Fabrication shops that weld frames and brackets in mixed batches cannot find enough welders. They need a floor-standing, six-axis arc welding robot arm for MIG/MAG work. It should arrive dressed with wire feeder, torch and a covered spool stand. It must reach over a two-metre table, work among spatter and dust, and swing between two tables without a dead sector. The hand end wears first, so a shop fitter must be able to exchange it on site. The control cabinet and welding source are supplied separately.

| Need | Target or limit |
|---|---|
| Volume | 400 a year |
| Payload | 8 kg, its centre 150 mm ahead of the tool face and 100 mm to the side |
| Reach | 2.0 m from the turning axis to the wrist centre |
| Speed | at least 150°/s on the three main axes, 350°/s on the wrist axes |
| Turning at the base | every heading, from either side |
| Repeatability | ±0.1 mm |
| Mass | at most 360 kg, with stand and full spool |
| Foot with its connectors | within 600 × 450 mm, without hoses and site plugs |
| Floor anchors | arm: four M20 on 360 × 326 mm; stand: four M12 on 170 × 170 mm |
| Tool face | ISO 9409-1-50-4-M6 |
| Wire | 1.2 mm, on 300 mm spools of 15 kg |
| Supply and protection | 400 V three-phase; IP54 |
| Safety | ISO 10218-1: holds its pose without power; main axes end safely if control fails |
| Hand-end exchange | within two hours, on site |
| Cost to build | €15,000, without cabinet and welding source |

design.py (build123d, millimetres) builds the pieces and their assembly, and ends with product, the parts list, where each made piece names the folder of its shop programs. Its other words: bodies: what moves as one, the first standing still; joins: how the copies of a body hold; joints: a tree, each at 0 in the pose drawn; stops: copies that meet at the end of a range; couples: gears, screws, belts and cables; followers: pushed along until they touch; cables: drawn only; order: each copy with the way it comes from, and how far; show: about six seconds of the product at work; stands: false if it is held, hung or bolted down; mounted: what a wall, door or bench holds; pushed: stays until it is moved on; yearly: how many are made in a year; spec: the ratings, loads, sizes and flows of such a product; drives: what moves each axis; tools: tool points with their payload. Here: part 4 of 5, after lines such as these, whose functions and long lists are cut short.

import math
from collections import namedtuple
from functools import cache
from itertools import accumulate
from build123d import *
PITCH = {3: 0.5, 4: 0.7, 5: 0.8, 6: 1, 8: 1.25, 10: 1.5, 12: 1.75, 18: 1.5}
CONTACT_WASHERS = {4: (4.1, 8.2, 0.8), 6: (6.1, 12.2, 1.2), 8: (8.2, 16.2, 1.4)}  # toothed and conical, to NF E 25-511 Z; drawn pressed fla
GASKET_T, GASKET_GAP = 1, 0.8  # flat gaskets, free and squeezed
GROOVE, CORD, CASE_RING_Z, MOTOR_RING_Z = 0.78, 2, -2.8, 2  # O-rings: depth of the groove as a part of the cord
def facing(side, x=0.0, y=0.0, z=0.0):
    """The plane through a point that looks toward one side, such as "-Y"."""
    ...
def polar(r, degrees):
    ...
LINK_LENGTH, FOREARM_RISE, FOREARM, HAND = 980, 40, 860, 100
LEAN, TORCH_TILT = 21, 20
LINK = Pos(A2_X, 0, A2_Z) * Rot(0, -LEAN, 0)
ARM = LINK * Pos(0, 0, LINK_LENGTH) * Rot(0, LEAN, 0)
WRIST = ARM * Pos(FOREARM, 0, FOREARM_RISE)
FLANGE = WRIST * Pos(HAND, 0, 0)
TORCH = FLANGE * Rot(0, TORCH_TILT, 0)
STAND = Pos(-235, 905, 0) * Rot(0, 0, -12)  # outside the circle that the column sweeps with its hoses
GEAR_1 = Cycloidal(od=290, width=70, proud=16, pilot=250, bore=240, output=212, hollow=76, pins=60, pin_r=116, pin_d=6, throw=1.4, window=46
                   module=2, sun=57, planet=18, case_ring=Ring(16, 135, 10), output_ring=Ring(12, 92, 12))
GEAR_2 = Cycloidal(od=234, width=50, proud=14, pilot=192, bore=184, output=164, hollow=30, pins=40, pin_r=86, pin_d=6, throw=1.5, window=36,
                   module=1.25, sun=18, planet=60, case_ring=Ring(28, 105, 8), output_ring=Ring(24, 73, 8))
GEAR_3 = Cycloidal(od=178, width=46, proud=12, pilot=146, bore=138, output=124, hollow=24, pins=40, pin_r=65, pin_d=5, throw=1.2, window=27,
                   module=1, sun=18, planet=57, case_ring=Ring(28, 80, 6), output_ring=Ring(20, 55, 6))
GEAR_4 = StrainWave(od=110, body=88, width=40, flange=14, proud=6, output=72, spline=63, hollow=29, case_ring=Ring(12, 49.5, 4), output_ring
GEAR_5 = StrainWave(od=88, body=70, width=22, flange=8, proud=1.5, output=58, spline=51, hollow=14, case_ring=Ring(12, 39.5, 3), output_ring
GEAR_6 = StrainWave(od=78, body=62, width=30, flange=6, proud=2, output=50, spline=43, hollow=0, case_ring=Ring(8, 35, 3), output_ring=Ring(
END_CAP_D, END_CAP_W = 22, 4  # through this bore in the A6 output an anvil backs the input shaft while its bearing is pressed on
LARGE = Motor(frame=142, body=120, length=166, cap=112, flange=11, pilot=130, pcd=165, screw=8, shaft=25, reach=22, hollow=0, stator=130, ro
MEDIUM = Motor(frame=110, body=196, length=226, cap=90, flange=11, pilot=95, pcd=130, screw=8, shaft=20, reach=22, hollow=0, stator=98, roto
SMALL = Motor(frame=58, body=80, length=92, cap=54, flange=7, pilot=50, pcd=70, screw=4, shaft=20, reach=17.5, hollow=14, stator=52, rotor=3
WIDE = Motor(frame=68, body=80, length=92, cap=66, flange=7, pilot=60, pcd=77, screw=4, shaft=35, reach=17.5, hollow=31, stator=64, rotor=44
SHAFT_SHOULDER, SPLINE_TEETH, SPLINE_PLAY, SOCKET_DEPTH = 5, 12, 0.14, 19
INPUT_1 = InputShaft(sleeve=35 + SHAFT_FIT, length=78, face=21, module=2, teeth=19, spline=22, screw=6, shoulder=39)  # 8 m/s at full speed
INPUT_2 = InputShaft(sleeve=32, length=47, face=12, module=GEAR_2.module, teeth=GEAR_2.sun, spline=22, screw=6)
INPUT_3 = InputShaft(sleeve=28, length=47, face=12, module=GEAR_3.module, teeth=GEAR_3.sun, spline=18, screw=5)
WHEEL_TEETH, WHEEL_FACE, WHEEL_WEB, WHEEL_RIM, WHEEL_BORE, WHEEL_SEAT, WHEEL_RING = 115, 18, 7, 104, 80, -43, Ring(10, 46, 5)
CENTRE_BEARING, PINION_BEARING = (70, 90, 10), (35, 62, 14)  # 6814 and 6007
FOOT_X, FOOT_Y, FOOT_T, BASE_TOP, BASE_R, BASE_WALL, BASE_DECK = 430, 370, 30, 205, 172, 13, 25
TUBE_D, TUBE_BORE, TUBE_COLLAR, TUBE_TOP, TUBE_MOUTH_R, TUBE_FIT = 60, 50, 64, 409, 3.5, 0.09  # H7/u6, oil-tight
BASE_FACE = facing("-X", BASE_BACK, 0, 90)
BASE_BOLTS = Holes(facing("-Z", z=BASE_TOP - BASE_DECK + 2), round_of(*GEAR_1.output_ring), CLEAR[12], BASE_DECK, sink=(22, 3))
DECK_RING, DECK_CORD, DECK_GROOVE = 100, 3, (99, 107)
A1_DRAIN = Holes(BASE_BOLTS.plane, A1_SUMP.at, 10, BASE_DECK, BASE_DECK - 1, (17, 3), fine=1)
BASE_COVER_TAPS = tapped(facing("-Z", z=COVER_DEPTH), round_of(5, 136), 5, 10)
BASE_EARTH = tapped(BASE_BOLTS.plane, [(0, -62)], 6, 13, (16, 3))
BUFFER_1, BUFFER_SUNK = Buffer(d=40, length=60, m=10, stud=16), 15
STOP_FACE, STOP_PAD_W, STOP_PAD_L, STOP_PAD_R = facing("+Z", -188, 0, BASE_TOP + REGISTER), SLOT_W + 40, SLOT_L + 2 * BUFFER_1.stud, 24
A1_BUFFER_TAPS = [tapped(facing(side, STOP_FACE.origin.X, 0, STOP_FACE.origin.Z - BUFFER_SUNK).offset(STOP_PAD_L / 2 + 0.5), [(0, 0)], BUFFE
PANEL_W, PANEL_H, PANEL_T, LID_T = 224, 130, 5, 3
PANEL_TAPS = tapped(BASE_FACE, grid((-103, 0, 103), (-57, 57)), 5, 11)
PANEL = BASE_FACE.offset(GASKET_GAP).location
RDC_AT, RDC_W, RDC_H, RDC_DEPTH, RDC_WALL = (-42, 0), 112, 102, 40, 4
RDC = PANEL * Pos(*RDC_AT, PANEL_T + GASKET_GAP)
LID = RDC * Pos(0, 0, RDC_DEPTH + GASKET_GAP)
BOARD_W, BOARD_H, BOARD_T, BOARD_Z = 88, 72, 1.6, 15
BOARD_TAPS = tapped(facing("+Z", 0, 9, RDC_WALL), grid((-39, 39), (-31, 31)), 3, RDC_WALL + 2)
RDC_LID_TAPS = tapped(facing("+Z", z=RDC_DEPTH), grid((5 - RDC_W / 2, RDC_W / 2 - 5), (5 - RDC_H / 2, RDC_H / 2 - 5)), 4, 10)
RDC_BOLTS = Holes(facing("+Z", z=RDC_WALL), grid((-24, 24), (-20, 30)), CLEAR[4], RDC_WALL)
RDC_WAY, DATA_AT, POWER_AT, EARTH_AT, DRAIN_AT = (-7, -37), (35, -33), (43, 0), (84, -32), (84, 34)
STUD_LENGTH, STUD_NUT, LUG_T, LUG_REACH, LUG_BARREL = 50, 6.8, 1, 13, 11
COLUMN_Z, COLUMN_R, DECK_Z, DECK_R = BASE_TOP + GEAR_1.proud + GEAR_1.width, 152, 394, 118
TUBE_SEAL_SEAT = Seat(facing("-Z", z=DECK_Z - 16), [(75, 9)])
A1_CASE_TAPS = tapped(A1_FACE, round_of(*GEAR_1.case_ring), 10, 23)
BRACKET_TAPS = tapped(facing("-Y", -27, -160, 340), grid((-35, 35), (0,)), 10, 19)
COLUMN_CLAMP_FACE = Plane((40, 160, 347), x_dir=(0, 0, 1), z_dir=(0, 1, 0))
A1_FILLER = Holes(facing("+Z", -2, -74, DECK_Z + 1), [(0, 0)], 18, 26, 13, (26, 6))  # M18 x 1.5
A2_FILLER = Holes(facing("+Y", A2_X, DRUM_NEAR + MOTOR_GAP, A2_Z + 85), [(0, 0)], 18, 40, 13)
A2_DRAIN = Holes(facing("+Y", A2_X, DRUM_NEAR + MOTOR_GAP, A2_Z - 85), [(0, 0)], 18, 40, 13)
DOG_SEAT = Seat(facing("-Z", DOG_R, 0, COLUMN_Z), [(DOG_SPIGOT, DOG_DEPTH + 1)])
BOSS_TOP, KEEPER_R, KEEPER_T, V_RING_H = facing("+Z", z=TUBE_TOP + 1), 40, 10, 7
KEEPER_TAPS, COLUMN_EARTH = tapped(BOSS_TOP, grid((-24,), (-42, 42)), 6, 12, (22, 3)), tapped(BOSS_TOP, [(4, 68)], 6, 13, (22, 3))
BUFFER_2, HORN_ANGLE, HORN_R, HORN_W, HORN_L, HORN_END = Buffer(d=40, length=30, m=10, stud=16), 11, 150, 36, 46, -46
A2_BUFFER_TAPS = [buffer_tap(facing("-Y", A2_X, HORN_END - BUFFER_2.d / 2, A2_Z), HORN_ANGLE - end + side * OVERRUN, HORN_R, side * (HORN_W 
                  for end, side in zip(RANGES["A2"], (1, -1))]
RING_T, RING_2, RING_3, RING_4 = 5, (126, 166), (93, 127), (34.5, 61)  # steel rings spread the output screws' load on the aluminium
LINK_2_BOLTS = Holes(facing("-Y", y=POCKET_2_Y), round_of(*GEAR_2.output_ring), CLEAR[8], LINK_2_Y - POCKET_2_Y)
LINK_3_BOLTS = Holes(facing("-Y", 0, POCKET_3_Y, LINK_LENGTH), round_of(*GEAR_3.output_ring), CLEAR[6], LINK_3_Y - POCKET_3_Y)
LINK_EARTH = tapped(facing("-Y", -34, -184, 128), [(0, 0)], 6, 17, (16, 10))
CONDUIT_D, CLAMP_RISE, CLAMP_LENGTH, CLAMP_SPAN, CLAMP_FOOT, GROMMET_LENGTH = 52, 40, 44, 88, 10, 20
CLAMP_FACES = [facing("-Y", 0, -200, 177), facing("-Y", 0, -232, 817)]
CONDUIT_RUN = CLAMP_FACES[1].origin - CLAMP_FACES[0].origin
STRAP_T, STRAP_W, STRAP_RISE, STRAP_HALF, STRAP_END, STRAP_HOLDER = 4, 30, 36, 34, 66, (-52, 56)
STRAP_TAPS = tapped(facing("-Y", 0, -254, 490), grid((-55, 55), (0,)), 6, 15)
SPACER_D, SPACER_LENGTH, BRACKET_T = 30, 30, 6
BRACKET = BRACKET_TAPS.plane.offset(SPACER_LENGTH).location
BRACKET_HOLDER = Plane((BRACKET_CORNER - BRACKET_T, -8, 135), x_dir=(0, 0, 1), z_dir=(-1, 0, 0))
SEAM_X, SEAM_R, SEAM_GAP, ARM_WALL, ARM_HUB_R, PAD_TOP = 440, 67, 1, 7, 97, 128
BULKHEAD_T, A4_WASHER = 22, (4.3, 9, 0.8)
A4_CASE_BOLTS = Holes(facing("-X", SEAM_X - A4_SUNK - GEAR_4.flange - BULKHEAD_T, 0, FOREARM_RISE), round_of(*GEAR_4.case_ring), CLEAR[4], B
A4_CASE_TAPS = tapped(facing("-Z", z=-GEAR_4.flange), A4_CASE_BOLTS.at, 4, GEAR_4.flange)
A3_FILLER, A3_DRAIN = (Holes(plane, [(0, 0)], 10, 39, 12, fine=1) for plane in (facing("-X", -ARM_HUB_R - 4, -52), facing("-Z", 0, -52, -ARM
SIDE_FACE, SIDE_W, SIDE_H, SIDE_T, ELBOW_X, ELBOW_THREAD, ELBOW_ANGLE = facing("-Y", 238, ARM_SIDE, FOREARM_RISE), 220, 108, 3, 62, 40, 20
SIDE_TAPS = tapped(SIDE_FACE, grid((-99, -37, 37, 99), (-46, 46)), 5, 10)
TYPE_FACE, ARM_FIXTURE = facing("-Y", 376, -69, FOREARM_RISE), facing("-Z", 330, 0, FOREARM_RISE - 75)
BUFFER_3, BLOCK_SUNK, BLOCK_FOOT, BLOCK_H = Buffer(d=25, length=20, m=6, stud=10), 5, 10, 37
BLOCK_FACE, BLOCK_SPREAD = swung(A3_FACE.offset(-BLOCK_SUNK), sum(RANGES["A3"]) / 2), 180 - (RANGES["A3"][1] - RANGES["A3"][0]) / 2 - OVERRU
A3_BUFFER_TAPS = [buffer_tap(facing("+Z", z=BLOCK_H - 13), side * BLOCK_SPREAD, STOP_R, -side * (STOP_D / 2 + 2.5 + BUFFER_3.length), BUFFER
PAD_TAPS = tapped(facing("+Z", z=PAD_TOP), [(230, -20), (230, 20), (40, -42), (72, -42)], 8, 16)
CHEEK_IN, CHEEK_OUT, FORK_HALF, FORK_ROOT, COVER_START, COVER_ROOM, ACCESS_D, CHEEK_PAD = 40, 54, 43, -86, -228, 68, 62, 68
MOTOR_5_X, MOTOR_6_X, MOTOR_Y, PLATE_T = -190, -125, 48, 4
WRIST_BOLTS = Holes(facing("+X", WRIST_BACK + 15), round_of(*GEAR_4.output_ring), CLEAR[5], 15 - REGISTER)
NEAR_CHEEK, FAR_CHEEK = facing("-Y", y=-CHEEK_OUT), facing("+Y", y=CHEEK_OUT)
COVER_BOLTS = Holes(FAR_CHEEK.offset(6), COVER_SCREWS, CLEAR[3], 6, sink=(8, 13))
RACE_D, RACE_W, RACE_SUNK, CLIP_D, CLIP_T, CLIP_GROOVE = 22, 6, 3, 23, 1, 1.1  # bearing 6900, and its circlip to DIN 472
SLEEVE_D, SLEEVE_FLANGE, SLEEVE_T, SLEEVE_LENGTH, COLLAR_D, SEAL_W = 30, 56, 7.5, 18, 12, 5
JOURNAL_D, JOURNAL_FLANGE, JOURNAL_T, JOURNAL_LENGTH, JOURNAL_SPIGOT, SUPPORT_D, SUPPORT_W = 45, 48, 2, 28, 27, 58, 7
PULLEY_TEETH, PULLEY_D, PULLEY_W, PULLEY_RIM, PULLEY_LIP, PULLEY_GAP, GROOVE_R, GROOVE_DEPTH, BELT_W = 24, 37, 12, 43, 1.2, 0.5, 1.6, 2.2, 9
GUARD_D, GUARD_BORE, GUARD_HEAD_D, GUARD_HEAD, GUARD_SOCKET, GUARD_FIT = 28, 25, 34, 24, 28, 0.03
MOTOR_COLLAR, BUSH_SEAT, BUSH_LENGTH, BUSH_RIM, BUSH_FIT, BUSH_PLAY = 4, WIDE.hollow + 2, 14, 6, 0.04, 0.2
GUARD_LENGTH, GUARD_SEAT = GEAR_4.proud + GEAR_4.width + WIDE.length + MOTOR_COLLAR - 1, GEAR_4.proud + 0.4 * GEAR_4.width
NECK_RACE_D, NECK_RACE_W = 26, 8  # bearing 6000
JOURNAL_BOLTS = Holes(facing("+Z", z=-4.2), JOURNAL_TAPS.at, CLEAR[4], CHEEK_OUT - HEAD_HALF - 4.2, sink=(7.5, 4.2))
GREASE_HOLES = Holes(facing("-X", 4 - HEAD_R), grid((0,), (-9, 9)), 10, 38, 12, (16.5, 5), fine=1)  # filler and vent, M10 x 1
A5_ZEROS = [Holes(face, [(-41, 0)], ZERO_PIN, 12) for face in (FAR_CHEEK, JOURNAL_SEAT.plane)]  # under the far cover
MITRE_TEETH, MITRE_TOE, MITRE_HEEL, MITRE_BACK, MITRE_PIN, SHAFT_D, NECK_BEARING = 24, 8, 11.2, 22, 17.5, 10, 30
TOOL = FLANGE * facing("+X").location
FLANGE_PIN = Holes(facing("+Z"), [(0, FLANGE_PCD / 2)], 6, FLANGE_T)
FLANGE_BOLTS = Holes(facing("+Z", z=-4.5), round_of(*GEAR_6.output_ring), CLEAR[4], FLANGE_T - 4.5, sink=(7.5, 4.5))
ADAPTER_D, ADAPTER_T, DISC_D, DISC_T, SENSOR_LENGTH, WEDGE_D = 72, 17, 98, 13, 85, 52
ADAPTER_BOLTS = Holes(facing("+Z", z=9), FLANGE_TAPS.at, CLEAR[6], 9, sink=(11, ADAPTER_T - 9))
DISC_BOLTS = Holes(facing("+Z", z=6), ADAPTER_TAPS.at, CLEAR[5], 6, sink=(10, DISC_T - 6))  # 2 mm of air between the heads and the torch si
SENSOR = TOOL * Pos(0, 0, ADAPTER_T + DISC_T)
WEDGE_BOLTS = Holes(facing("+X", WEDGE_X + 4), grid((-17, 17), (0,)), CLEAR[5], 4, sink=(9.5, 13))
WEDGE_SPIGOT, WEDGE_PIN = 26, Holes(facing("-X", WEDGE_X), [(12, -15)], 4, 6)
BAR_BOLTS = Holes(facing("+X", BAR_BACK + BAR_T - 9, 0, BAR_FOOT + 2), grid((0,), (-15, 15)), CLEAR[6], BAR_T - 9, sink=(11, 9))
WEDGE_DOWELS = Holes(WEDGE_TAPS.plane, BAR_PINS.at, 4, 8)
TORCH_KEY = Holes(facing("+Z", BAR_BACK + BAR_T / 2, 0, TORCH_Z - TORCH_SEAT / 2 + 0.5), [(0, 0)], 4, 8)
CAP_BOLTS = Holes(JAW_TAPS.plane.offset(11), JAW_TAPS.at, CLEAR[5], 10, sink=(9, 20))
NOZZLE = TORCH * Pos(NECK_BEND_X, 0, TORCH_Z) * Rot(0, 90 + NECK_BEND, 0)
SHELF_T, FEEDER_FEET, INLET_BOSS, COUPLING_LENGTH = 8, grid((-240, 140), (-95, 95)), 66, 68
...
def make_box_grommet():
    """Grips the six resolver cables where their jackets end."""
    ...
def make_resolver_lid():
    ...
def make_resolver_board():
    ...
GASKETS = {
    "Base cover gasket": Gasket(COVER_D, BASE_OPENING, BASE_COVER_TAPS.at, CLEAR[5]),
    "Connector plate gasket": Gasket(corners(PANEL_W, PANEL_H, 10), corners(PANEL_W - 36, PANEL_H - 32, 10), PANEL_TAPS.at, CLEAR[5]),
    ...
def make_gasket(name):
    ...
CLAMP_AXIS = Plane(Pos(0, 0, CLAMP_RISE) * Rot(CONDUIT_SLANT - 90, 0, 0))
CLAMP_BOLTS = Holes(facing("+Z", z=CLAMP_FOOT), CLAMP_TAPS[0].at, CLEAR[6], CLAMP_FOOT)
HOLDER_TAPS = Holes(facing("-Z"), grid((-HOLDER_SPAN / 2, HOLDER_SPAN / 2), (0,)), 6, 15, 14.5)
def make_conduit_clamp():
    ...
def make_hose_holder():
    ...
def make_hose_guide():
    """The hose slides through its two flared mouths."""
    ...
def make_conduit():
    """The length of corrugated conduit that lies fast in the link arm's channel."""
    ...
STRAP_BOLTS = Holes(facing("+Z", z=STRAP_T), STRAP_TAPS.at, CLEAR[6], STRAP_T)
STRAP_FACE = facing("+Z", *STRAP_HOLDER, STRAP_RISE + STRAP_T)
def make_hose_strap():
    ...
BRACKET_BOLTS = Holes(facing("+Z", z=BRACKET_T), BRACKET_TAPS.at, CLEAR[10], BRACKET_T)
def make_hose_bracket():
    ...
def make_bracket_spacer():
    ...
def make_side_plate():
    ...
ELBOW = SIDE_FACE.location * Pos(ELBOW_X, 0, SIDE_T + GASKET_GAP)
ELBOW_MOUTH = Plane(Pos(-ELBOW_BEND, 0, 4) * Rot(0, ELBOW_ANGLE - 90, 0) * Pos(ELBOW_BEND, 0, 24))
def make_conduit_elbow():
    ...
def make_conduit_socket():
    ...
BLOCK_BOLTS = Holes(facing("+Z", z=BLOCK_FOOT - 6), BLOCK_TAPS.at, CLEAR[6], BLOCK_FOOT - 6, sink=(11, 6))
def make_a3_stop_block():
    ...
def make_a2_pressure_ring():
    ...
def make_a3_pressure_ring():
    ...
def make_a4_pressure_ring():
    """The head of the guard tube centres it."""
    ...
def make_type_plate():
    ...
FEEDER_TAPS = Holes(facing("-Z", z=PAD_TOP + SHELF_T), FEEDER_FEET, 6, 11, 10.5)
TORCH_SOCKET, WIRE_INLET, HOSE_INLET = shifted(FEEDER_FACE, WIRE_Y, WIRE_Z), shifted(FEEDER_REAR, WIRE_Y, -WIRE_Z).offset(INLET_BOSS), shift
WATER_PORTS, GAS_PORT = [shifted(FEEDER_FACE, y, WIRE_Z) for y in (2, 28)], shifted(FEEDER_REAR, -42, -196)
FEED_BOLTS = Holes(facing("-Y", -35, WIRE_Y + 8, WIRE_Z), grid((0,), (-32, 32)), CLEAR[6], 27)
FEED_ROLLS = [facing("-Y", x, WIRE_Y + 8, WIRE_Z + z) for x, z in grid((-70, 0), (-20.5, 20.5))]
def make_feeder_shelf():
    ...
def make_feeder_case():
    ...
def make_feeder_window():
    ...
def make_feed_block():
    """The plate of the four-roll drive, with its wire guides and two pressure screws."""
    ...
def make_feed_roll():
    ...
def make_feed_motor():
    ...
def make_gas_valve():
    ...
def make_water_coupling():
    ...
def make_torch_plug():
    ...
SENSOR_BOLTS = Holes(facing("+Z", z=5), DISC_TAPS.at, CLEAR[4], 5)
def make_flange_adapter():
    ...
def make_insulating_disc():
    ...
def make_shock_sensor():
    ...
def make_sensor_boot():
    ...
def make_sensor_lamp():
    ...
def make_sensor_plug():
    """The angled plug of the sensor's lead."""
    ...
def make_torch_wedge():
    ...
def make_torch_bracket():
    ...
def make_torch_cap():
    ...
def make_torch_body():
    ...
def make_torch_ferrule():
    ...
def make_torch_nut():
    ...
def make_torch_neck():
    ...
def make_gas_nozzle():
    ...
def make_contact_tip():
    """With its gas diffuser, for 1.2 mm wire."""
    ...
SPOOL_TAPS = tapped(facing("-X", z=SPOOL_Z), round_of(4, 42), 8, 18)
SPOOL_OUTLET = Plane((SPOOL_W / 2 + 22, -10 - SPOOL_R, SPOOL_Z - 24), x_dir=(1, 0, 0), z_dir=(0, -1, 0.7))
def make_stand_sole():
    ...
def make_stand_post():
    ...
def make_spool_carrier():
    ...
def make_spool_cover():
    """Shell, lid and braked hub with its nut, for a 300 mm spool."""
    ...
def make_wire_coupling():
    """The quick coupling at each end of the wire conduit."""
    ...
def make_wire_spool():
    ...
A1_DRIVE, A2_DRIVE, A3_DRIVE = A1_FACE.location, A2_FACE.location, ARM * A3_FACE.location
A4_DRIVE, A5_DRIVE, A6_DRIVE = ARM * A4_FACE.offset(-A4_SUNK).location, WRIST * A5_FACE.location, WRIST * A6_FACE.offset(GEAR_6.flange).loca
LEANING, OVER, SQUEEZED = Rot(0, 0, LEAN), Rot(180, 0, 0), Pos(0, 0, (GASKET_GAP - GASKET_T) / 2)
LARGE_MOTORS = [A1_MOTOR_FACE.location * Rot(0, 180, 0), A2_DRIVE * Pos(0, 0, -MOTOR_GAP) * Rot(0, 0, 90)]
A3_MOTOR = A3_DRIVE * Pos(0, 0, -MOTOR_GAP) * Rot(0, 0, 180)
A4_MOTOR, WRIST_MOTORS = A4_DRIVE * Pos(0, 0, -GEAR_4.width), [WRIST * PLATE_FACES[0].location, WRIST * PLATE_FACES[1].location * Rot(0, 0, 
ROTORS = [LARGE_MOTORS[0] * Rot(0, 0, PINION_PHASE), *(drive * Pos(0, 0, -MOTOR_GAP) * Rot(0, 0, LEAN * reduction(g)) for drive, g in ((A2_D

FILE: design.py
INPUTS = [rotor * Pos(0, 0, SHAFT_SHOULDER) for rotor in ROTORS[:3]]
PLUGS = [motor * mouth.location for motor, m in ((LARGE_MOTORS[0], LARGE), (LARGE_MOTORS[1], LARGE), (A3_MOTOR, MEDIUM)) for mouth in motor_sockets(m)]
WHEEL = Pos(0, 0, COLUMN_Z - WHEEL_SEAT)
CROSS, ALONG = WRIST * facing("+Y").location, WRIST * facing("+X").location
CHEEKS = [WRIST * NEAR_CHEEK.location, WRIST * FAR_CHEEK.location]
BELT_SHAFT, GUARD = WRIST * facing("-Y").location, A4_DRIVE * Pos(0, 0, GEAR_4.proud)
SHAFT_BEARINGS = [CHEEKS[0] * Pos(0, 0, SLEEVE_GROOVE), CROSS * Pos(0, 0, CROSS_COLLAR[0] - RACE_W), CROSS * Pos(0, 0, CROSS_COLLAR[1]), BELT_SHAFT * Pos(0, 0, INNER_RACE)]
SHAFT_SEALS = [SHAFT_BEARINGS[0] * Pos(0, 0, -2 - SEAL_W), SHAFT_BEARINGS[1] * Pos(0, 0, RACE_W + 0.5)]
CENTRE_RACE, PINION_RACE = Pos(0, 0, COLUMN_Z - CENTRE_SHOULDER), INPUTS[0] * Pos(0, 0, INPUT_1.shoulder - PINION_BEARING[2])
STOP_BLOCK = ARM * BLOCK_FACE.location
EARTHS = [*places(BASE_EARTH), *places(COLUMN_EARTH), LINK * LINK_EARTH.plane.location]
MOTOR_PULLEYS = [motor * Pos(0, 0, CHEEK_OUT - MOTOR_Y + PULLEY_GAP) for motor in WRIST_MOTORS]
DRIVEN_PULLEYS = [cheek * Pos(0, 0, PULLEY_GAP + PULLEY_W) * OVER for cheek in CHEEKS]
SET_SCREWS = [pulley * facing("+Y", 0, shaft / 2 + 6, set_screw_hole(shaft).plane.origin.Z).location
              for pulleys, shaft in ((MOTOR_PULLEYS, SMALL.shaft), (DRIVEN_PULLEYS, SHAFT_D)) for pulley in pulleys]
CLAMPS = [LINK * CLAMP_FACES[0].location, LINK * CLAMP_FACES[1].location, COLUMN_CLAMP_FACE.location, BASE_CLAMP_FACE.location]
STRAP = LINK * STRAP_TAPS.plane.location
HOLDERS = [BRACKET * BRACKET_HOLDER.location, STRAP * STRAP_FACE.location]
NIPPLE, UNION = places(A1_DRAIN)[0], PANEL * Pos(*DRAIN_AT, PANEL_T)
# Two nuts lock the earth stud to the plate for good; a third takes the site's bond outside, and a fourth the three lugs inside
STUD_SIDES, STUD_LOCKED = [PANEL * Pos(*EARTH_AT, PANEL_T), PANEL * Pos(*EARTH_AT) * OVER], CONTACT_WASHERS[8][2] + STUD_NUT
STUD_LUGS = [STUD_SIDES[1] * Pos(0, 0, STUD_LOCKED + k * LUG_T) * Rot(0, 0, angle) for k, angle in enumerate((200, 140, 260))]
STUD_SEATS = [*STUD_SIDES, STUD_SIDES[0] * Pos(0, 0, STUD_LOCKED), STUD_SIDES[1] * Pos(0, 0, STUD_LOCKED + len(STUD_LUGS) * LUG_T)]
BOARD = RDC * Pos(0, BOARD_TAPS.plane.origin.Y, BOARD_Z)


def point(frame, *at):
    return [round(v, 4) for v in (frame * Pos(*(at or (0, 0, 0)))).position]


def way(frame, *along):
    return [round(v, 6) for v in ((frame * Pos(*(along or (0, 0, 1)))).position - frame.position).normalized()]


def on(body, *points):
    return [(body, Vector(point(FRAMES[body], *p)), None) for p in points]


def along(body, frame, *heights):
    return [(body, Vector(point(frame, 0, 0, z)), Vector(way(frame, 0, 0, heights[-1] - heights[0]))) for z in heights]


def aimed(body, *stations):
    """Points with their headings, where a loop hangs free."""
    return [(body, Vector(point(FRAMES[body], *p)), Vector(way(FRAMES[body], *heading))) for p, heading in stations]


def headings(route):
    legs = [(b[1] - a[1]).normalized() / (b[1] - a[1]).length for a, b in zip(route, route[1:])]
    free = [legs[0], *(a + b for a, b in zip(legs, legs[1:])), legs[-1]]
    return [(h if fixed is None else fixed).normalized() for (*_, fixed), h in zip(route, free)]


def lay(*legs):
    """For each leg of a harness: the body, and a plane across the harness, at each of its points. The planes follow one another without twist."""
    route, laid = sum(legs, []), []
    for (body, p, _), h in zip(route, headings(route)):
        last = laid[-1][1] if laid else Plane(p, z_dir=h)
        laid.append((body, Plane(p, last.x_dir - (last.z_dir + h) * last.x_dir.dot(h) / (1 + last.z_dir.dot(h)), h)))
    ends = [0, *accumulate(map(len, legs))]
    return [laid[a:b] for a, b in zip(ends, ends[1:])]


# ---- The harness
FRAMES = {"base": Location(), "column": Location(), "link arm": LINK, "arm": ARM, "wrist": WRIST, "flange": FLANGE}
CONDUIT_AXIS, COLUMN_AXIS, BASE_AXIS = (CLAMPS[k] * CLAMP_AXIS.location for k in (0, 2, 3))
ELBOW_AXIS = ARM * ELBOW * ELBOW_MOUTH.location
# A loose turn in the base and the length of the tube, 0.85 m between two grommets, take the twist of A1
BASE_LOOP = (along("base", BASE_AXIS, 26, GROMMET_LENGTH / 2, -26) + on("base", (43, 94, 52), (107, 50, 62), (110, -62, 58), (27, -116, 52), (-35, -66, 68), (-33, -26, 92))
             + along("base", Location(), TUBE_FOOT - 8, BASE_TOP) + along("column", BOSS_TOP.location, 0, GROMMET_LENGTH + 2))
COLUMN_LOOP = on("column", (2, 45, 486), (-19, 127, 469), (-57, 185, 398)) + along("column", COLUMN_AXIS, -40, -GROMMET_LENGTH)
# The shoulder loop, 1 m long, swings free round the front of the column, outside and above the A1 stop; a link that leans below the horizontal lays it back
SHOULDER_LOOP = (along("column", COLUMN_AXIS, 0, 26) + on("column", (236, 179, 328), (347, 82, 323)) + aimed("column", ((384, -83, 354), (-0.12, -0.94, 0.32)))
                 + aimed("link arm", ((63, -252, -56), (-0.48, -0.16, 0.86))) + along("link arm", CONDUIT_AXIS, -CLAMP_LENGTH / 2 - 2, -CLAMP_LENGTH / 2))
# The elbow loop is raised to bend at two diameters, as highly flexible conduit may, and at ten of its thickest cable
ELBOW_LOOP = (along("link arm", CONDUIT_AXIS, CONDUIT_RUN.length + 18, CONDUIT_RUN.length + 24) + aimed("link arm", ((-26, -296, 946), (-0.2, -0.06, 0.98)), ((-12, -266, 1049), (0.46, 0.56, 0.69)))
              + aimed("arm", ((24, -195, 112), (0.8, 0.6, 0.06)), ((118, -152, 76), (0.82, 0.13, -0.56))) + along("arm", ELBOW_AXIS, 38, 30))
ELBOW_WAY = along("arm", ELBOW_AXIS, 6, -24) + along("arm", ARM * ELBOW, 4, 3 - GROMMET_LENGTH)
# A coil in the arm and the length of the guard tube, 2 m between two grommets, take the twist of A4
COIL_R, COIL_PITCH, COIL_TURNS, COIL_X = 45, BRAID_D, 5, 284
COIL = [(COIL_X - COIL_PITCH * k / 12, y, FOREARM_RISE + z) for k in range(3, 12 * COIL_TURNS + 1) for y, z in [polar(COIL_R, 30 * k - 90)]]
WRIST_LOOP = (on("arm", (294, -18, 18), (286, 14, 6), *COIL, (161, 38, -2), (124, 42, 6), (105, 12, 29), (132, -15, 48))
              + along("arm", GUARD, -GUARD_LENGTH - 90, -GUARD_LENGTH) + along("wrist", GUARD, -30, -20))
WRIST_GRIP = along("wrist", GUARD, GUARD_HEAD - GROMMET_LENGTH, GUARD_HEAD + 2)
BASE_LEG, COLUMN_LEG, SHOULDER_LEG, ELBOW_LEG, FITTING_LEG, WRIST_LEG, GRIP_LEG = lay(BASE_LOOP, COLUMN_LOOP, SHOULDER_LOOP, ELBOW_LOOP, ELBOW_WAY, WRIST_LOOP, WRIST_GRIP)


def screws(frame, holes, m, length, lift=0, make=make_cap_screw):
    return [frame * place * make(m, length) for place in places(holes, lift)]


def each(frames, piece):
    return [frame * piece for frame in frames]


def up(height):
    return Pos(0, 0, height)


def motor_bearings(motors, m):
    return each([motor * up(z) for motor in motors for z in (-m.race - 1, motor_stations(m)[3])], make_ring(m.shaft, m.bearing, m.race))


def main_bearings(drive, g):
    return each([drive * up(stack(g)[k]) for k in (0, 3)], make_main_bearing(g))


if __name__ == "__main__":
    assembly = Compound(children=[
        Location() * make_base(),  # Base-1
        Location() * make_cable_tube(),  # Cable tube-1
        BOSS_TOP.location * make_v_ring(),  # V-ring-1
        *each([BASE_LEG[k][1].location for k in (1, -2)], make_cable_grommet()),  # Cable grommet
        COLUMN_LEG[-1][1].location * make_grommet(CONDUIT_D, LINK_BUNDLE),  # Conduit grommet-1
        FITTING_LEG[-2][1].location * make_grommet(ELBOW_BORE, ARM_BUNDLE),  # Elbow grommet-1
        GRIP_LEG[0][1].location * make_grommet(GUARD_SOCKET, WRIST_BUNDLE),  # Wrist grommet-1
        BOSS_TOP.location * make_harness_keeper(),  # Harness keeper-1
        *screws(BOSS_TOP.location, KEEPER_BOLTS, 6, 20),  # Keeper screw
        *screws(Location(), BASE_CLAMP_BOLTS, 6, 20, make=make_button_screw),  # Base clamp screw
        *each([CLAMPS[3] * place for place in places(CLAMP_BOLTS)], make_nut(6, 10, 5.2)),  # Base clamp nut
        *each(EARTHS, make_ring(*CONTACT_WASHERS[6])),  # Earth washer
        *each(EARTHS, up(CONTACT_WASHERS[6][2]) * make_cap_screw(6, 12)),  # Earth screw
        STOP_FACE.location * make_a1_slider(),  # A1 slider-1
        *each([tap.plane.offset(-BUFFER_1.stud - 0.5).location * OVER for tap in A1_BUFFER_TAPS], make_stop_buffer(BUFFER_1)),  # A1 buffer
        STOP_FACE.location * make_stop_cover(),  # Stop cover-1
        *screws(STOP_FACE.location, STOP_COVER_BOLTS, 10, 30, make=make_button_screw),  # Stop cover screw
        Pos(DOG_SEAT.plane.origin) * make_a1_dog(),  # A1 dog-1
        *screws(Pos(DOG_SEAT.plane.origin), DOG_BOLT, 8, 100),  # A1 dog screw
        *each([tap.plane.location for tap in A2_BUFFER_TAPS], make_stop_buffer(BUFFER_2)),  # A2 buffer
        BASE_COVER_TAPS.plane.location * SQUEEZED * make_gasket("Base cover gasket"),  # Base cover gasket-1
        BASE_COVER_TAPS.plane.location * up(GASKET_GAP) * make_base_cover(),  # Base cover-1
        *screws(Location(), BASE_COVER_TAPS, 5, 10, LID_T + GASKET_GAP, make_button_screw),  # Base cover screw
        *screws(Location(), BASE_BOLTS, 12, 45),  # A1 carrier screw
        up(BASE_TOP - GROOVE * DECK_CORD / 2) * make_o_ring(DECK_RING + (1 + GROOVE) * DECK_CORD, DECK_CORD),  # Deck O-ring-1
        NIPPLE * make_drain_nipple(),  # Drain nipple-1
        UNION * make_drain_union(),  # Drain union-1
        UNION * up(-PANEL_T - 3) * make_nut(16, 19, 3),  # Drain union nut-1
        *each([NIPPLE * Rot(0, 0, 180) * up(9), UNION * Rot(0, 0, 180) * up(-22)], make_ear_clamp()),  # Drain hose clamp
        BASE_FACE.location * SQUEEZED * make_gasket("Connector plate gasket"),  # Connector plate gasket-1
        PANEL * make_connector_plate(),  # Connector plate-1
        *screws(Location(), PANEL_TAPS, 5, 12, PANEL_T + GASKET_GAP),  # Connector plate screw
        PANEL * Pos(*POWER_AT, PANEL_T) * make_motor_connector(),  # Motor connector-1
        *screws(PANEL * Pos(*POWER_AT, PANEL_T), POWER_BOLTS, 4, 10),  # Motor connector screw
        STUD_SIDES[0] * up((STUD_LENGTH - PANEL_T) / 2) * make_set_screw(8, STUD_LENGTH),  # Earth stud-1
        *each(STUD_SEATS, make_ring(*CONTACT_WASHERS[8])),  # Earth stud washer
        *each(STUD_SEATS, up(CONTACT_WASHERS[8][2]) * make_nut(8, 13, STUD_NUT)),  # Earth nut
        *each(STUD_LUGS, make_earth_lug()),  # Earth lug
        RDC * up(-GASKET_GAP) * SQUEEZED * make_gasket("Resolver box gasket"),  # Resolver box gasket-1
        RDC * make_resolver_box(),  # Resolver box-1
        RDC * Pos(*RDC_WAY) * make_box_grommet(),  # Box grommet-1
        *each([RDC * place for place in places(RDC_BOLTS)], make_ring(*CONTACT_WASHERS[4])),  # Resolver box washer
        *screws(RDC, RDC_BOLTS, 4, 12, CONTACT_WASHERS[4][2]),  # Resolver box screw
        *each([RDC * place for place in places(BOARD_TAPS)], make_ring(3.2, 6, BOARD_Z - RDC_WALL)),  # Board spacer
        BOARD * make_resolver_board(),  # Resolver board-1
        *screws(RDC, BOARD_TAPS, 3, 16, BOARD_Z + BOARD_T - RDC_WALL),  # Board screw
        RDC * up(RDC_DEPTH) * SQUEEZED * make_gasket("Resolver lid gasket"),  # Resolver lid gasket-1
        LID * make_resolver_lid(),  # Resolver lid-1
        *screws(RDC, RDC_LID_TAPS, 4, 10, LID_T + GASKET_GAP),  # Resolver lid screw
        LID * Pos(*DATA_AT, LID_T) * make_data_connector(),  # Data connector-1
        LID * Pos(*DATA_AT, -3) * make_nut(16, 19, 3),  # Data connector nut-1
        A1_DRIVE * make_reducer_case(GEAR_1),  # A1 reducer case-1
        A1_DRIVE * make_reducer_carrier(GEAR_1),  # A1 reducer carrier-1
        *each([A1_DRIVE * place for place in cranks(GEAR_1)], make_crankshaft(GEAR_1)),  # A1 crankshaft
        *each([A1_DRIVE * place for place in discs(GEAR_1)], make_cycloid_disc(GEAR_1)),  # A1 cycloid disc
        *main_bearings(A1_DRIVE, GEAR_1),  # A1 main bearing
        A1_DRIVE * up(stack(GEAR_1)[4]) * make_lip_seal(GEAR_1.output, GEAR_1.bore, 6),  # A1 output seal-1
        A1_DRIVE * up(CASE_RING_Z) * make_o_ring(GEAR_1.pilot, CORD),  # A1 case O-ring-1
        A1_DRIVE * make_centre_gear(),  # A1 centre gear-1
        WHEEL * make_a1_wheel(),  # A1 wheel-1
        *screws(WHEEL, WHEEL_BOLTS, 5, 16),  # A1 wheel screw
        CENTRE_RACE * make_race(CENTRE_BEARING, False),  # Centre bearing inner ring-1
        CENTRE_RACE * make_race(CENTRE_BEARING, True),  # Centre bearing outer ring-1
        *screws(Location(), A1_CASE_TAPS, 10, 90, GEAR_1.width),  # A1 case screw
        Location() * make_rotating_column(),  # Rotating column-1
        TUBE_SEAL_SEAT.plane.offset(-1).location * OVER * make_lip_seal(TUBE_D, 75, 8),  # Cable tube seal-1
        *each([hole.plane.location for hole in (A1_FILLER, A2_FILLER, A2_DRAIN)], make_oil_plug(18)),  # Oil plug
        *each(LARGE_MOTORS, make_motor_housing(LARGE)),  # Main motor housing
        *each(LARGE_MOTORS, up(MOTOR_RING_Z) * make_o_ring(LARGE.pilot, CORD)),  # Main motor O-ring
        *each(LARGE_MOTORS, make_motor_stator(LARGE)),  # Main motor stator
        *each(ROTORS[:2], make_motor_rotor(LARGE)),  # Main motor rotor
        *motor_bearings(LARGE_MOTORS, LARGE),  # Main motor bearing
        *each(LARGE_MOTORS, make_motor_brake(LARGE)),  # Main motor brake
        *each(LARGE_MOTORS, make_motor_resolver(LARGE)),  # Main motor resolver
        *[screw for motor in LARGE_MOTORS for screw in screws(motor, motor_bolts(LARGE), 8, 22)],  # Main motor screw
        *each(PLUGS, make_motor_plug()),  # Motor plug
        INPUTS[0] * make_a1_input_shaft(),  # A1 input shaft-1
        INPUTS[0] * up(INPUT_1.length) * make_cap_screw(6, 75),  # A1 input screw-1
        PINION_RACE * make_race(PINION_BEARING, False),  # Pinion bearing inner ring-1
        PINION_RACE * make_race(PINION_BEARING, True),  # Pinion bearing outer ring-1
        INPUTS[1] * make_a2_input_shaft(),  # A2 input shaft-1
        INPUTS[1] * up(INPUT_2.length) * make_cap_screw(6, 45),  # A2 input screw-1
        A2_DRIVE * make_reducer_case(GEAR_2),  # A2 reducer case-1
        A2_DRIVE * LEANING * make_reducer_carrier(GEAR_2),  # A2 reducer carrier-1
        *each([A2_DRIVE * place for place in cranks(GEAR_2, LEAN)], make_crankshaft(GEAR_2)),  # A2 crankshaft
        *each([A2_DRIVE * place for place in discs(GEAR_2, LEAN)], make_cycloid_disc(GEAR_2)),  # A2 cycloid disc
        *main_bearings(A2_DRIVE, GEAR_2),  # A2 main bearing
        A2_DRIVE * up(stack(GEAR_2)[4]) * make_lip_seal(GEAR_2.output, GEAR_2.bore, 6),  # A2 output seal-1
        A2_DRIVE * up(CASE_RING_Z) * make_o_ring(GEAR_2.pilot, CORD),  # A2 case O-ring-1
        *screws(A2_DRIVE, case_bolts(GEAR_2), 8, 65),  # A2 case screw
        LINK * make_link_arm(),  # Link arm-1
        LINK * LINK_2_BOLTS.plane.location * make_a2_pressure_ring(),  # A2 pressure ring-1
        LINK * LINK_3_BOLTS.plane.location * make_a3_pressure_ring(),  # A3 pressure ring-1
        *screws(LINK, LINK_2_BOLTS, 8, 60, RING_T),  # A2 carrier screw
        *screws(LINK, LINK_3_BOLTS, 6, 60, RING_T),  # A3 carrier screw
        A3_DRIVE * make_reducer_case(GEAR_3),  # A3 reducer case-1
        A3_DRIVE * LEANING * make_reducer_carrier(GEAR_3),  # A3 reducer carrier-1
        *each([A3_DRIVE * place for place in cranks(GEAR_3, LEAN)], make_crankshaft(GEAR_3)),  # A3 crankshaft
        *each([A3_DRIVE * place for place in discs(GEAR_3, LEAN)], make_cycloid_disc(GEAR_3)),  # A3 cycloid disc
        *main_bearings(A3_DRIVE, GEAR_3),  # A3 main bearing
        A3_DRIVE * up(stack(GEAR_3)[4]) * make_lip_seal(GEAR_3.output, GEAR_3.bore, 6),  # A3 output seal-1
        A3_DRIVE * up(CASE_RING_Z) * make_o_ring(GEAR_3.pilot, CORD),  # A3 case O-ring-1
        *screws(A3_DRIVE, case_bolts(GEAR_3), 6, 60),  # A3 case screw
        ARM * make_arm_housing(),  # Arm housing-1
        *each([ARM * hole.plane.location for hole in (A3_FILLER, A3_DRAIN)], make_oil_plug(10)),  # A3 oil plug
        ARM * TYPE_FACE.location * make_type_plate(),  # Type plate-1
        STOP_BLOCK * make_a3_stop_block(),  # A3 stop block-1
        *each([STOP_BLOCK * tap.plane.location for tap in A3_BUFFER_TAPS], make_stop_buffer(BUFFER_3)),  # A3 buffer
        *screws(STOP_BLOCK, BLOCK_BOLTS, 6, 16),  # Buffer screw
        A3_MOTOR * make_motor_housing(MEDIUM),  # A3 motor housing-1
        A3_MOTOR * up(MOTOR_RING_Z) * make_o_ring(MEDIUM.pilot, CORD),  # A3 motor O-ring-1
        A3_MOTOR * make_motor_stator(MEDIUM),  # A3 motor stator-1
        ROTORS[2] * make_motor_rotor(MEDIUM),  # A3 motor rotor-1
        *motor_bearings([A3_MOTOR], MEDIUM),  # A3 motor bearing
        A3_MOTOR * make_motor_brake(MEDIUM),  # A3 motor brake-1
        A3_MOTOR * make_motor_resolver(MEDIUM),  # A3 motor resolver-1
        *screws(A3_MOTOR, motor_bolts(MEDIUM), 8, 25),  # A3 motor screw
        INPUTS[2] * make_a3_input_shaft(),  # A3 input shaft-1
        INPUTS[2] * up(INPUT_3.length) * make_cap_screw(5, 45),  # A3 input screw-1
        *each(WRIST_MOTORS, make_motor_housing(SMALL)),  # Wrist motor housing
        *each(WRIST_MOTORS, make_motor_stator(SMALL)),  # Wrist motor stator
        *each(WRIST_MOTORS, make_motor_rotor(SMALL)),  # Wrist motor rotor
        *motor_bearings(WRIST_MOTORS, SMALL),  # Wrist motor bearing
        *each(WRIST_MOTORS, make_motor_brake(SMALL)),  # Wrist motor brake
        *each(WRIST_MOTORS, make_motor_resolver(SMALL)),  # Wrist motor resolver
        A4_MOTOR * make_motor_housing(WIDE),  # A4 motor housing-1
        A4_MOTOR * make_motor_stator(WIDE),  # A4 motor stator-1
        A4_MOTOR * make_motor_rotor(WIDE),  # A4 motor rotor-1
        *motor_bearings([A4_MOTOR], WIDE),  # A4 motor bearing
        A4_MOTOR * make_motor_brake(WIDE),  # A4 motor brake-1
        A4_MOTOR * make_motor_resolver(WIDE),  # A4 motor resolver-1
        *screws(A4_MOTOR, motor_bolts(WIDE), 4, 12),  # A4 motor screw
        *[screw for motor in WRIST_MOTORS for screw in screws(motor, motor_bolts(SMALL), 4, 12)],  # Wrist motor screw
        A4_DRIVE * make_wave_case(GEAR_4),  # A4 circular spline-1
        A4_DRIVE * make_crossed_roller(GEAR_4),  # A4 crossed roller bearing-1
        A4_DRIVE * make_flexspline(GEAR_4),  # A4 flexspline-1
        A4_DRIVE * make_wave_generator(GEAR_4),  # A4 wave generator-1
        *each([ARM * place for place in places(A4_CASE_BOLTS)], make_ring(*A4_WASHER)),  # A4 case washer
        *screws(ARM, A4_CASE_BOLTS, 4, 35, A4_WASHER[2]),  # A4 case screw
        A4_MOTOR * up(-WIDE.length - MOTOR_COLLAR - BUSH_RIM) * OVER * make_guard_bush(),  # Guard bush-1
        GUARD * make_guard_tube(),  # Guard tube-1
        ARM * SIDE_FACE.location * SQUEEZED * make_gasket("Side plate gasket"),  # Side plate gasket-1
        ARM * SIDE_FACE.location * up(GASKET_GAP) * make_side_plate(),  # Side plate-1
        *screws(ARM, SIDE_TAPS, 5, 12, SIDE_T + GASKET_GAP),  # Side plate screw

        ARM * ELBOW * make_conduit_elbow(),  # Conduit elbow-1
        ARM * ELBOW * up(-SIDE_T - 6) * make_nut(ELBOW_THREAD, 46, 6),  # Elbow nut-1
        ARM * ELBOW * ELBOW_MOUTH.location * make_conduit_socket(),  # Conduit socket-1
        WRIST * make_wrist_housing(),  # Wrist housing-1
        WRIST * WRIST_BOLTS.plane.location * make_a4_pressure_ring(),  # A4 pressure ring-1
        *screws(WRIST, WRIST_BOLTS, 5, 30, RING_T),  # A4 output screw
        ALONG * up(FORK_ROOT) * make_access_cap(),  # Access cap-1
        WRIST * places(A5_ZEROS[0])[0] * make_zeroing_plug(),  # Zeroing plug-1
        *each([cheek * SQUEEZED for cheek in CHEEKS], make_gasket("Wrist cover gasket")),  # Wrist cover gasket
        *each([WRIST * OVER, WRIST], make_wrist_cover()),  # Wrist cover
        *[screw for side in (WRIST * OVER, WRIST) for screw in screws(side, COVER_BOLTS, 3, 12)],  # Wrist cover screw
        *each(WRIST_MOTORS, make_motor_plate()),  # Motor plate
        *[screw for motor in WRIST_MOTORS for screw in screws(motor, PLATE_BOLTS, 4, 10, make=make_button_screw)],  # Motor plate screw
        *each(MOTOR_PULLEYS, make_motor_pulley()),  # Motor pulley
        *each(DRIVEN_PULLEYS, make_driven_pulley()),  # Driven pulley
        *each(SET_SCREWS, make_set_screw(3, 6)),  # Pulley set screw
        CHEEKS[0] * make_belt(MOTOR_5_X),  # A5 belt-1
        CHEEKS[1] * make_belt(MOTOR_6_X),  # A6 belt-1
        CHEEKS[1] * make_journal(),  # Journal-1
        *screws(CHEEKS[1], JOURNAL_BOLTS, 4, 20),  # Journal screw
        CROSS * make_cross_shaft(),  # Cross shaft-1
        BELT_SHAFT * make_a5_input_shaft(),  # A5 input shaft-1
        CHEEKS[0] * make_a5_sleeve(),  # A5 sleeve-1
        *each(SHAFT_SEALS, make_shaft_seal()),  # Shaft seal
        BELT_SHAFT * up(INNER_RACE - 1) * make_ring(4.3, 12, 1),  # A5 input washer-1
        BELT_SHAFT * up(INNER_RACE - 1) * OVER * make_cap_screw(4, 8),  # A5 input screw-1
        *each([CROSS * KEY_SEATS[0].location, *(BELT_SHAFT * seat.location for seat in KEY_SEATS)], make_key()),  # Key
        *each(SHAFT_BEARINGS, make_ring(SHAFT_D, 13.8, RACE_W)),  # Shaft bearing inner ring
        *each(SHAFT_BEARINGS, make_ring(13.9, RACE_D, RACE_W)),  # Shaft bearing outer ring
        *each(SHAFT_BEARINGS[:2], up(-CLIP_T) * make_circlip()),  # Circlip
        *each([CROSS, ALONG], make_mitre_gear()),  # Mitre gear
        *each([axis * facing("+X", -9, 0, MITRE_PIN).location for axis in (CROSS, ALONG)], make_ring(1.8, 3.04, 18)),  # Mitre pin
        WRIST * make_swivel_head(),  # Swivel head-1
        *each([WRIST * place for place in places(GREASE_HOLES)], make_oil_plug(10)),  # Grease plug
        CHEEKS[1] * up(-JOURNAL_T - SUPPORT_W) * make_race((JOURNAL_D, SUPPORT_D, SUPPORT_W), False),  # Support bearing inner ring-1
        CHEEKS[1] * up(-JOURNAL_T - SUPPORT_W) * make_race((JOURNAL_D, SUPPORT_D, SUPPORT_W), True),  # Support bearing outer ring-1
        A5_DRIVE * make_wave_case(GEAR_5),  # A5 circular spline-1
        A5_DRIVE * make_crossed_roller(GEAR_5),  # A5 crossed roller bearing-1
        A5_DRIVE * make_flexspline(GEAR_5),  # A5 flexspline-1
        A5_DRIVE * make_wave_generator(GEAR_5),  # A5 wave generator-1
        *screws(A5_DRIVE, wave_bolts(GEAR_5), 3, 12),  # A5 case screw
        *screws(CHEEKS[0], SLEEVE_BOLTS, 4, 16),  # A5 output screw
        A6_DRIVE * make_wave_case(GEAR_6),  # A6 circular spline-1
        A6_DRIVE * make_crossed_roller(GEAR_6),  # A6 crossed roller bearing-1
        A6_DRIVE * make_flexspline(GEAR_6),  # A6 flexspline-1
        A6_DRIVE * make_wave_generator(GEAR_6),  # A6 wave generator-1
        A6_DRIVE * up(GEAR_6.proud - END_CAP_W) * make_end_cap(),  # A6 end cap-1
        *screws(A6_DRIVE, wave_bolts(GEAR_6), 3, 10),  # A6 case screw
        ALONG * up(NECK_BEARING) * make_ring(SHAFT_D, 15.1, NECK_RACE_W),  # Neck bearing inner ring-1
        ALONG * up(NECK_BEARING) * make_ring(15.2, NECK_RACE_D, NECK_RACE_W),  # Neck bearing outer ring-1
        TOOL * make_tool_flange(),  # Tool flange-1
        *screws(TOOL, FLANGE_BOLTS, 4, 12),  # Tool flange screw
        TOOL * Pos(*FLANGE_PIN.at[0], -8) * make_pin(6, 16),  # Flange dowel-1
        TOOL * make_flange_adapter(),  # Flange adapter-1
        *screws(TOOL, ADAPTER_BOLTS, 6, 16),  # Adapter screw
        TOOL * up(ADAPTER_T) * make_insulating_disc(),  # Insulating disc-1
        *screws(TOOL * up(ADAPTER_T), DISC_BOLTS, 5, 16),  # Insulating disc screw
        SENSOR * make_shock_sensor(),  # Shock sensor-1
        SENSOR * make_sensor_boot(),  # Sensor boot-1
        SENSOR * facing("-X", -44, -20, 33).location * make_sensor_lamp(),  # Sensor lens-1
        SENSOR * make_sensor_plug(),  # Sensor plug-1
        *screws(SENSOR, SENSOR_BOLTS, 4, 20),  # Sensor screw
        FLANGE * make_torch_wedge(),  # Torch wedge-1
        *screws(FLANGE, WEDGE_BOLTS, 5, 12),  # Wedge screw
        TORCH * make_torch_bracket(),  # Torch bracket-1
        *screws(TORCH, BAR_BOLTS, 6, 25),  # Torch bracket screw
        *each([FLANGE * place for place in places(WEDGE_DOWELS, -WEDGE_DOWELS.depth)], make_pin(4, 30)),  # Bracket dowel
        *each([frame * places(pin, -pin.depth)[0] for frame, pin in ((FLANGE, WEDGE_PIN), (TORCH, TORCH_KEY))], make_pin(4, 12)),  # Key pin
        TORCH * make_torch_cap(),  # Torch cap-1
        *screws(TORCH, CAP_BOLTS, 5, 20),  # Torch cap screw
        TORCH * make_torch_body(),  # Torch body-1
        TORCH * make_torch_ferrule(),  # Torch ferrule-1
        TORCH * make_torch_nut(),  # Torch collar-1
        TORCH * make_torch_neck(),  # Torch neck-1
        NOZZLE * make_gas_nozzle(),  # Gas nozzle-1
        NOZZLE * make_contact_tip(),  # Contact tip-1
        ARM * up(PAD_TOP) * make_feeder_shelf(),  # Feeder shelf-1
        *screws(ARM, PAD_TAPS, 8, 20, SHELF_T),  # Shelf screw
        ARM * make_feeder_case(),  # Feeder case-1
        ARM * make_feeder_window(),  # Feeder window-1
        ARM * make_feed_block(),  # Feed block-1
        *each([ARM * axle.location for axle in FEED_ROLLS], make_feed_roll()),  # Feed roll
        ARM * make_feed_motor(),  # Feed motor-1
        *screws(ARM, FEED_BOLTS, 6, 40),  # Feed motor screw
        ARM * make_gas_valve(),  # Gas valve-1
        ARM * GAS_PORT.location * up(9) * make_ear_clamp(),  # Gas hose clamp-1
        *each([ARM * port.location for port in WATER_PORTS], make_water_coupling()),  # Water coupling
        *screws(ARM, FEEDER_TAPS, 6, 16, SHELF_T),  # Feeder screw
        ARM * TORCH_SOCKET.location * make_torch_plug(),  # Torch plug-1
        *each(CLAMPS, make_conduit_clamp()),  # Conduit clamp
        *[screw for clamp in CLAMPS[:3] for screw in screws(clamp, CLAMP_BOLTS, 6, 20)],  # Conduit clamp screw
        CLAMPS[0] * CLAMP_AXIS.location * make_conduit(),  # Conduit-1
        STRAP * make_hose_strap(),  # Hose strap-1
        *screws(STRAP, STRAP_BOLTS, 6, 16),  # Hose strap screw
        HOLDERS[0] * make_hose_guide(),  # Hose guide-1
        HOLDERS[1] * make_hose_holder(),  # Hose holder-1
        *each([HOLDERS[0] * place for place in places(HOLDER_TAPS, BRACKET_T)], make_ring(6.4, 18, 1.6)),  # Hose guide washer
        *[screw for holder, t in zip(HOLDERS, (BRACKET_T + 1.6, STRAP_T)) for screw in screws(holder, HOLDER_TAPS, 6, 16, t)],  # Hose holder screw
        BRACKET * make_hose_bracket(),  # Hose bracket-1
        *each(places(BRACKET_TAPS), make_bracket_spacer()),  # Bracket spacer
        *each([BRACKET * place for place in places(BRACKET_BOLTS)], make_ring(10.5, 20, 2)),  # Hose bracket washer
        *screws(BRACKET, BRACKET_BOLTS, 10, 55, 2),  # Hose bracket screw
        STAND * Pos(POST_X, POST_Y) * make_stand_sole(),  # Stand sole-1
        STAND * make_stand_post(),  # Stand post-1
        STAND * POST_TAPS.plane.location * make_spool_carrier(),  # Spool carrier-1
        *screws(STAND, POST_TAPS, 6, 16, CARRIER_T),  # Spool carrier screw
        STAND * make_spool_cover(),  # Spool cover-1
        STAND * make_wire_spool(),  # Wire spool-1
        *each([STAND * SPOOL_OUTLET.location, ARM * WIRE_INLET.location], make_wire_coupling()),  # Wire coupling
        *screws(STAND, SPOOL_TAPS, 8, 25, CARRIER_T),  # Spool cover screw
    ])


# ---- The parts list
ORANGE, BLACK, BLACK_PLASTIC = "#f2690d paint", "#161616 paint", "#1b1b1b plastic"
MOTOR_PARTS = ("housing", "stator", "brake", "resolver", "O-ring")
RATIOS = {"A1": reduction(GEAR_1) * WHEEL_TEETH / INPUT_1.teeth, "A2": reduction(GEAR_2), "A3": reduction(GEAR_3), "A4": 80, "A5": 80, "A6": 50}


def copies(name, count=1, first=1):
    return [f"{name}-{k}" for k in range(first, first + count)]


def one(*names):
    return [f"{name}-1" for name in names]


def made(name, material, finish):
    return {name: {"folder": name.lower().replace(" ", "_"), "material": material, "finish": finish}}


def threads(*patterns):
    return [{"male": False, "d": h.d, "pitch": PITCH[h.d], "from": point(place), "to": point(place, 0, 0, -h.tap)} for h in patterns for place in places(h)]


def thread(male, d, pitch, start, end, frame=Location()):
    return [{"male": male, "d": d, "pitch": pitch, "from": point(frame, 0, 0, start), "to": point(frame, 0, 0, end)}]


def unit(bought, *parts):
    """The parts of one bought unit: name, material, finish, estimated grams and, if it has any, threads."""
    return {name: {"bought": bought, "material": material, "finish": finish, "grams": grams, **({"threads": rest[0]} if rest else {})} for name, material, finish, grams, *rest in parts}


def cycloidal_unit(axis, g, bought, paint, case, carrier, crank, disc, bearing):
    return unit(bought, (f"{axis} reducer case", "steel", paint, case), (f"{axis} reducer carrier", "steel", paint, carrier, threads(output_taps(g))),
                (f"{axis} crankshaft", "steel", "steel", crank), (f"{axis} cycloid disc", "steel", "blackened steel", disc), (f"{axis} main bearing", "steel", "chrome", bearing),
                (f"{axis} output seal", "rubber FKM", "black rubber", 30), (f"{axis} case O-ring", "rubber NBR", "black rubber", 3),
                *([("A1 centre gear", "steel", "steel", 1900, threads(WHEEL_TAPS))] if g is GEAR_1 else []))


def wave_unit(axis, g, bought, case, bearing, cup, cam):
    return unit(bought, (f"{axis} circular spline", "steel", "steel", case, *([threads(A4_CASE_TAPS, A4_MOTOR_TAPS)] if g is GEAR_4 else [])), (f"{axis} crossed roller bearing", "steel", "chrome", bearing),
                (f"{axis} flexspline", "steel", "blackened steel", cup, threads(wave_taps(g))), (f"{axis} wave generator", "steel", "steel", cam))


def motor_unit(name, m, bought, housing, stator, rotor, bearing, brake, resolver):
    sockets = [] if m.hollow else [t for mouth in motor_sockets(m) for t in thread(True, 23, 1, 0, -9, mouth.location)]
    return unit(bought, (f"{name} housing", "aluminium", BLACK, housing, *([] if m.hollow else [sockets])), (f"{name} stator", "steel", "copper", stator),
                (f"{name} rotor", "steel", "steel", rotor, *([] if m.hollow else [threads(rotor_tap(m))])), (f"{name} bearing", "steel", "chrome", bearing),
                (f"{name} brake", "steel", "zinc steel", brake), (f"{name} resolver", "steel", "brass", resolver), *([] if m.hollow else [(f"{name} O-ring", "rubber NBR", "black rubber", 2)]))


# Screws are of class 10.9, those of the reducers 12.9; the earth screws are locked by contact washers, and all others by medium-strength thread locker
CAP_SCREWS = {"A1 carrier screw": "M12x45", "Connector plate screw": "M5x12", "Motor connector screw": "M4x10", "Resolver box screw": "M4x12",
              "Board screw": "M3x16", "Resolver lid screw": "M4x10", "A1 wheel screw": "M5x16", "A1 case screw": "M10x90", "Main motor screw": "M8x22", "A1 input screw": "M6x75",
              "A2 input screw": "M6x45", "Buffer screw": "M6x16", "A3 motor screw": "M8x25", "A3 input screw": "M5x45", "A4 motor screw": "M4x12", "Wrist motor screw": "M4x12",
              "A4 case screw": "M4x35", "A4 output screw": "M5x30", "Wrist cover screw": "M3x12", "Journal screw": "M4x20", "A5 case screw": "M3x12", "A5 output screw": "M4x16",
              "A6 case screw": "M3x10", "Tool flange screw": "M4x12", "Adapter screw": "M6x16", "Insulating disc screw": "M5x16", "Sensor screw": "M4x20", "Wedge screw": "M5x12",
              "Torch bracket screw": "M6x25", "Torch cap screw": "M5x20", "Shelf screw": "M8x20", "Feeder screw": "M6x16", "Conduit clamp screw": "M6x20", "Hose strap screw": "M6x16",
              "Hose holder screw": "M6x16", "Hose bracket screw": "M10x55", "Spool carrier screw": "M6x16", "Spool cover screw": "M8x25", "A5 input screw": "M4x8",
              "Side plate screw": "M5x12", "Keeper screw": "M6x20", "Earth screw": "M6x12", "A1 dog screw": "M8x100"}
PAINTED_SCREWS = {"A2 case screw": "M8x65", "A2 carrier screw": "M8x60", "A3 case screw": "M6x60", "A3 carrier screw": "M6x60"}
BUTTON_SCREWS = {"Base cover screw": "M5x10", "Motor plate screw": "M4x10", "Base clamp screw": "M6x20", "Stop cover screw": "M10x30"}

PIECES = {
    **made("Base", "ductile iron", BLACK), **made("Rotating column", "ductile iron", ORANGE), **made("Link arm", "aluminium A356", ORANGE),
    **made("Arm housing", "aluminium A356", ORANGE), **made("Wrist housing", "aluminium A356", ORANGE), **made("Wrist cover", "aluminium A356", ORANGE),
    **made("Swivel head", "aluminium A356", ORANGE), **made("Cable tube", "steel C45", "steel"), **made("Base cover", "mild steel S235", BLACK),
    **made("Connector plate", "mild steel S235", "zinc steel"), **made("Resolver box", "aluminium 6061-T6", BLACK), **made("Resolver lid", "aluminium 5052-H32", BLACK),
    **made("Resolver board", "FR4", "green plastic"), **made("A1 wheel", "alloy steel 42CrMo4", "steel"), **made("A1 input shaft", "case-hardening steel 16MnCr5", "steel"),
    **made("A2 input shaft", "case-hardening steel 16MnCr5", "steel"), **made("A3 input shaft", "case-hardening steel 16MnCr5", "steel"),
    **made("Side plate", "stainless steel 304", "stainless steel"), **made("Motor plate", "mild steel S235", "zinc steel"), **made("Motor pulley", "aluminium 7075-T6", "aluminium"),
    **made("Driven pulley", "aluminium 7075-T6", "aluminium"), **made("A5 input shaft", "alloy steel 42CrMo4", "steel"),
    **made("Journal", "steel C45", "steel"), **made("Cross shaft", "alloy steel 42CrMo4", "steel"),
    **made("Tool flange", "alloy steel 42CrMo4", "steel"), **made("Flange adapter", "aluminium 6061-T6", "aluminium"), **made("Insulating disc", "phenolic laminate", BLACK_PLASTIC),
    **made("Torch wedge", "aluminium 6061-T6", "aluminium"), **made("Torch bracket", "aluminium 6061-T6", "aluminium"), **made("Torch cap", "aluminium 6061-T6", "aluminium"),
    **made("Feeder shelf", "mild steel S235", BLACK), **made("Hose strap", "mild steel S235", BLACK), **made("Hose bracket", "mild steel S235", BLACK),
    **made("Bracket spacer", "free-cutting steel 11SMnPb30", "blackened steel"), **made("Stand sole", "mild steel S235", BLACK), **made("Stand post", "mild steel S235", BLACK),
    **made("Spool carrier", "mild steel S235", "#4a4a48 paint"), **made("Guard tube", "stainless steel 304", "stainless steel"), **made("Guard bush", "phosphor bronze", "bronze"),
    **made("A1 dog", "alloy steel 42CrMo4", "blackened steel"), **made("A1 slider", "alloy steel 42CrMo4", "blackened steel"), **made("Stop cover", "wear steel 450 HB", BLACK),
    **made("A3 stop block", "steel C45", "blackened steel"), **made("Harness keeper", "mild steel S235", "zinc steel"), **made("A5 sleeve", "steel C45", "steel"),
    **made("A2 pressure ring", "structural steel S355", ORANGE), **made("A3 pressure ring", "structural steel S355", ORANGE),
    **{name: made(name, "rubber", "black rubber")[name] for name in GASKETS},  # NBR sheet
    **made("A4 pressure ring", "structural steel S355", "zinc steel"),
    **cycloidal_unit("A1", GEAR_1, "hollow two-stage cycloidal reducer 290 mm, 1200 N m", BLACK, 11000, 13500, 650, 3800, 900),
    **cycloidal_unit("A2", GEAR_2, "two-stage cycloidal reducer 234 mm, 134:1, 1200 N m", ORANGE, 6300, 7300, 600, 1500, 400),
    **cycloidal_unit("A3", GEAR_3, "two-stage cycloidal reducer 178 mm, 128:1, 500 N m", ORANGE, 3500, 3800, 320, 780, 200),
    **wave_unit("A4", GEAR_4, "hollow strain wave reducer size 25, 80:1, sealed and oil-filled, input on its own bearings", 1100, 110, 600, 190),
    **wave_unit("A5", GEAR_5, "flat strain wave reducer size 20, 80:1, with output seal", 330, 50, 200, 130),
    **wave_unit("A6", GEAR_6, "strain wave reducer size 17, 50:1, sealed, input shaft on its own bearings", 330, 60, 175, 120),
    **motor_unit("Main motor", LARGE, "AC servo motor 400 V 3 kW 11 N m, up to 4500 rpm, with shaft seal, resolver, PTC thermal protector and 24 V brake 18 N m", 2800, 4400, 2400, 130, 1400, 150),
    **motor_unit("A3 motor", MEDIUM, "AC servo motor 400 V 1.5 kW 5 N m, up to 4500 rpm, with shaft seal, resolver, PTC thermal protector and 24 V brake 9 N m", 2000, 3000, 1700, 70, 800, 120),
    **motor_unit("A4 motor", WIDE, "hollow-shaft AC servo motor 400 V 0.55 kW 1.2 N m, up to 6000 rpm, bore 31, with resolver, PTC thermal protector and 24 V brake 2 N m", 380, 480, 290, 26, 170, 50),
    **motor_unit("Wrist motor", SMALL, "hollow-shaft AC servo motor 400 V 0.5 kW 1.1 N m, up to 6000 rpm, with resolver, PTC thermal protector and 24 V brake 2 N m", 300, 400, 260, 20, 140, 40),
    **unit("M23 motor plug, keyed", ("Motor plug", "brass", "nickel", 130, thread(False, 23, 1, -8, 0))),
    **unit("modular bulkhead connector size 16 B with flange seal, 400 V, 6 poles of 40 A, 6 of 16 A, 20 of 10 A and earth", ("Motor connector", "aluminium", "grey paint", 320)),
    **unit("data connector M16, 12 poles", ("Data connector", "brass", "nickel", 35, thread(True, 16, 1.5, 0, -12))),
    **unit("lock nut M16x1.5", ("Data connector nut", "brass", "nickel", 2.5, thread(False, 16, 1.5, 3, 0))),
    **unit("lock nut M40x1.5", ("Elbow nut", "brass", "nickel", 28, thread(False, ELBOW_THREAD, 1.5, 6, 0))),
    **unit("radial shaft seal 60x75x8", ("Cable tube seal", "rubber FKM", "black rubber", 20)),
    **unit("V-ring seal VA-60", ("V-ring", "rubber NBR", "black rubber", 6)),
    **unit("radial shaft seal 12x22x5", ("Shaft seal", "rubber FKM", "black rubber", 2)),
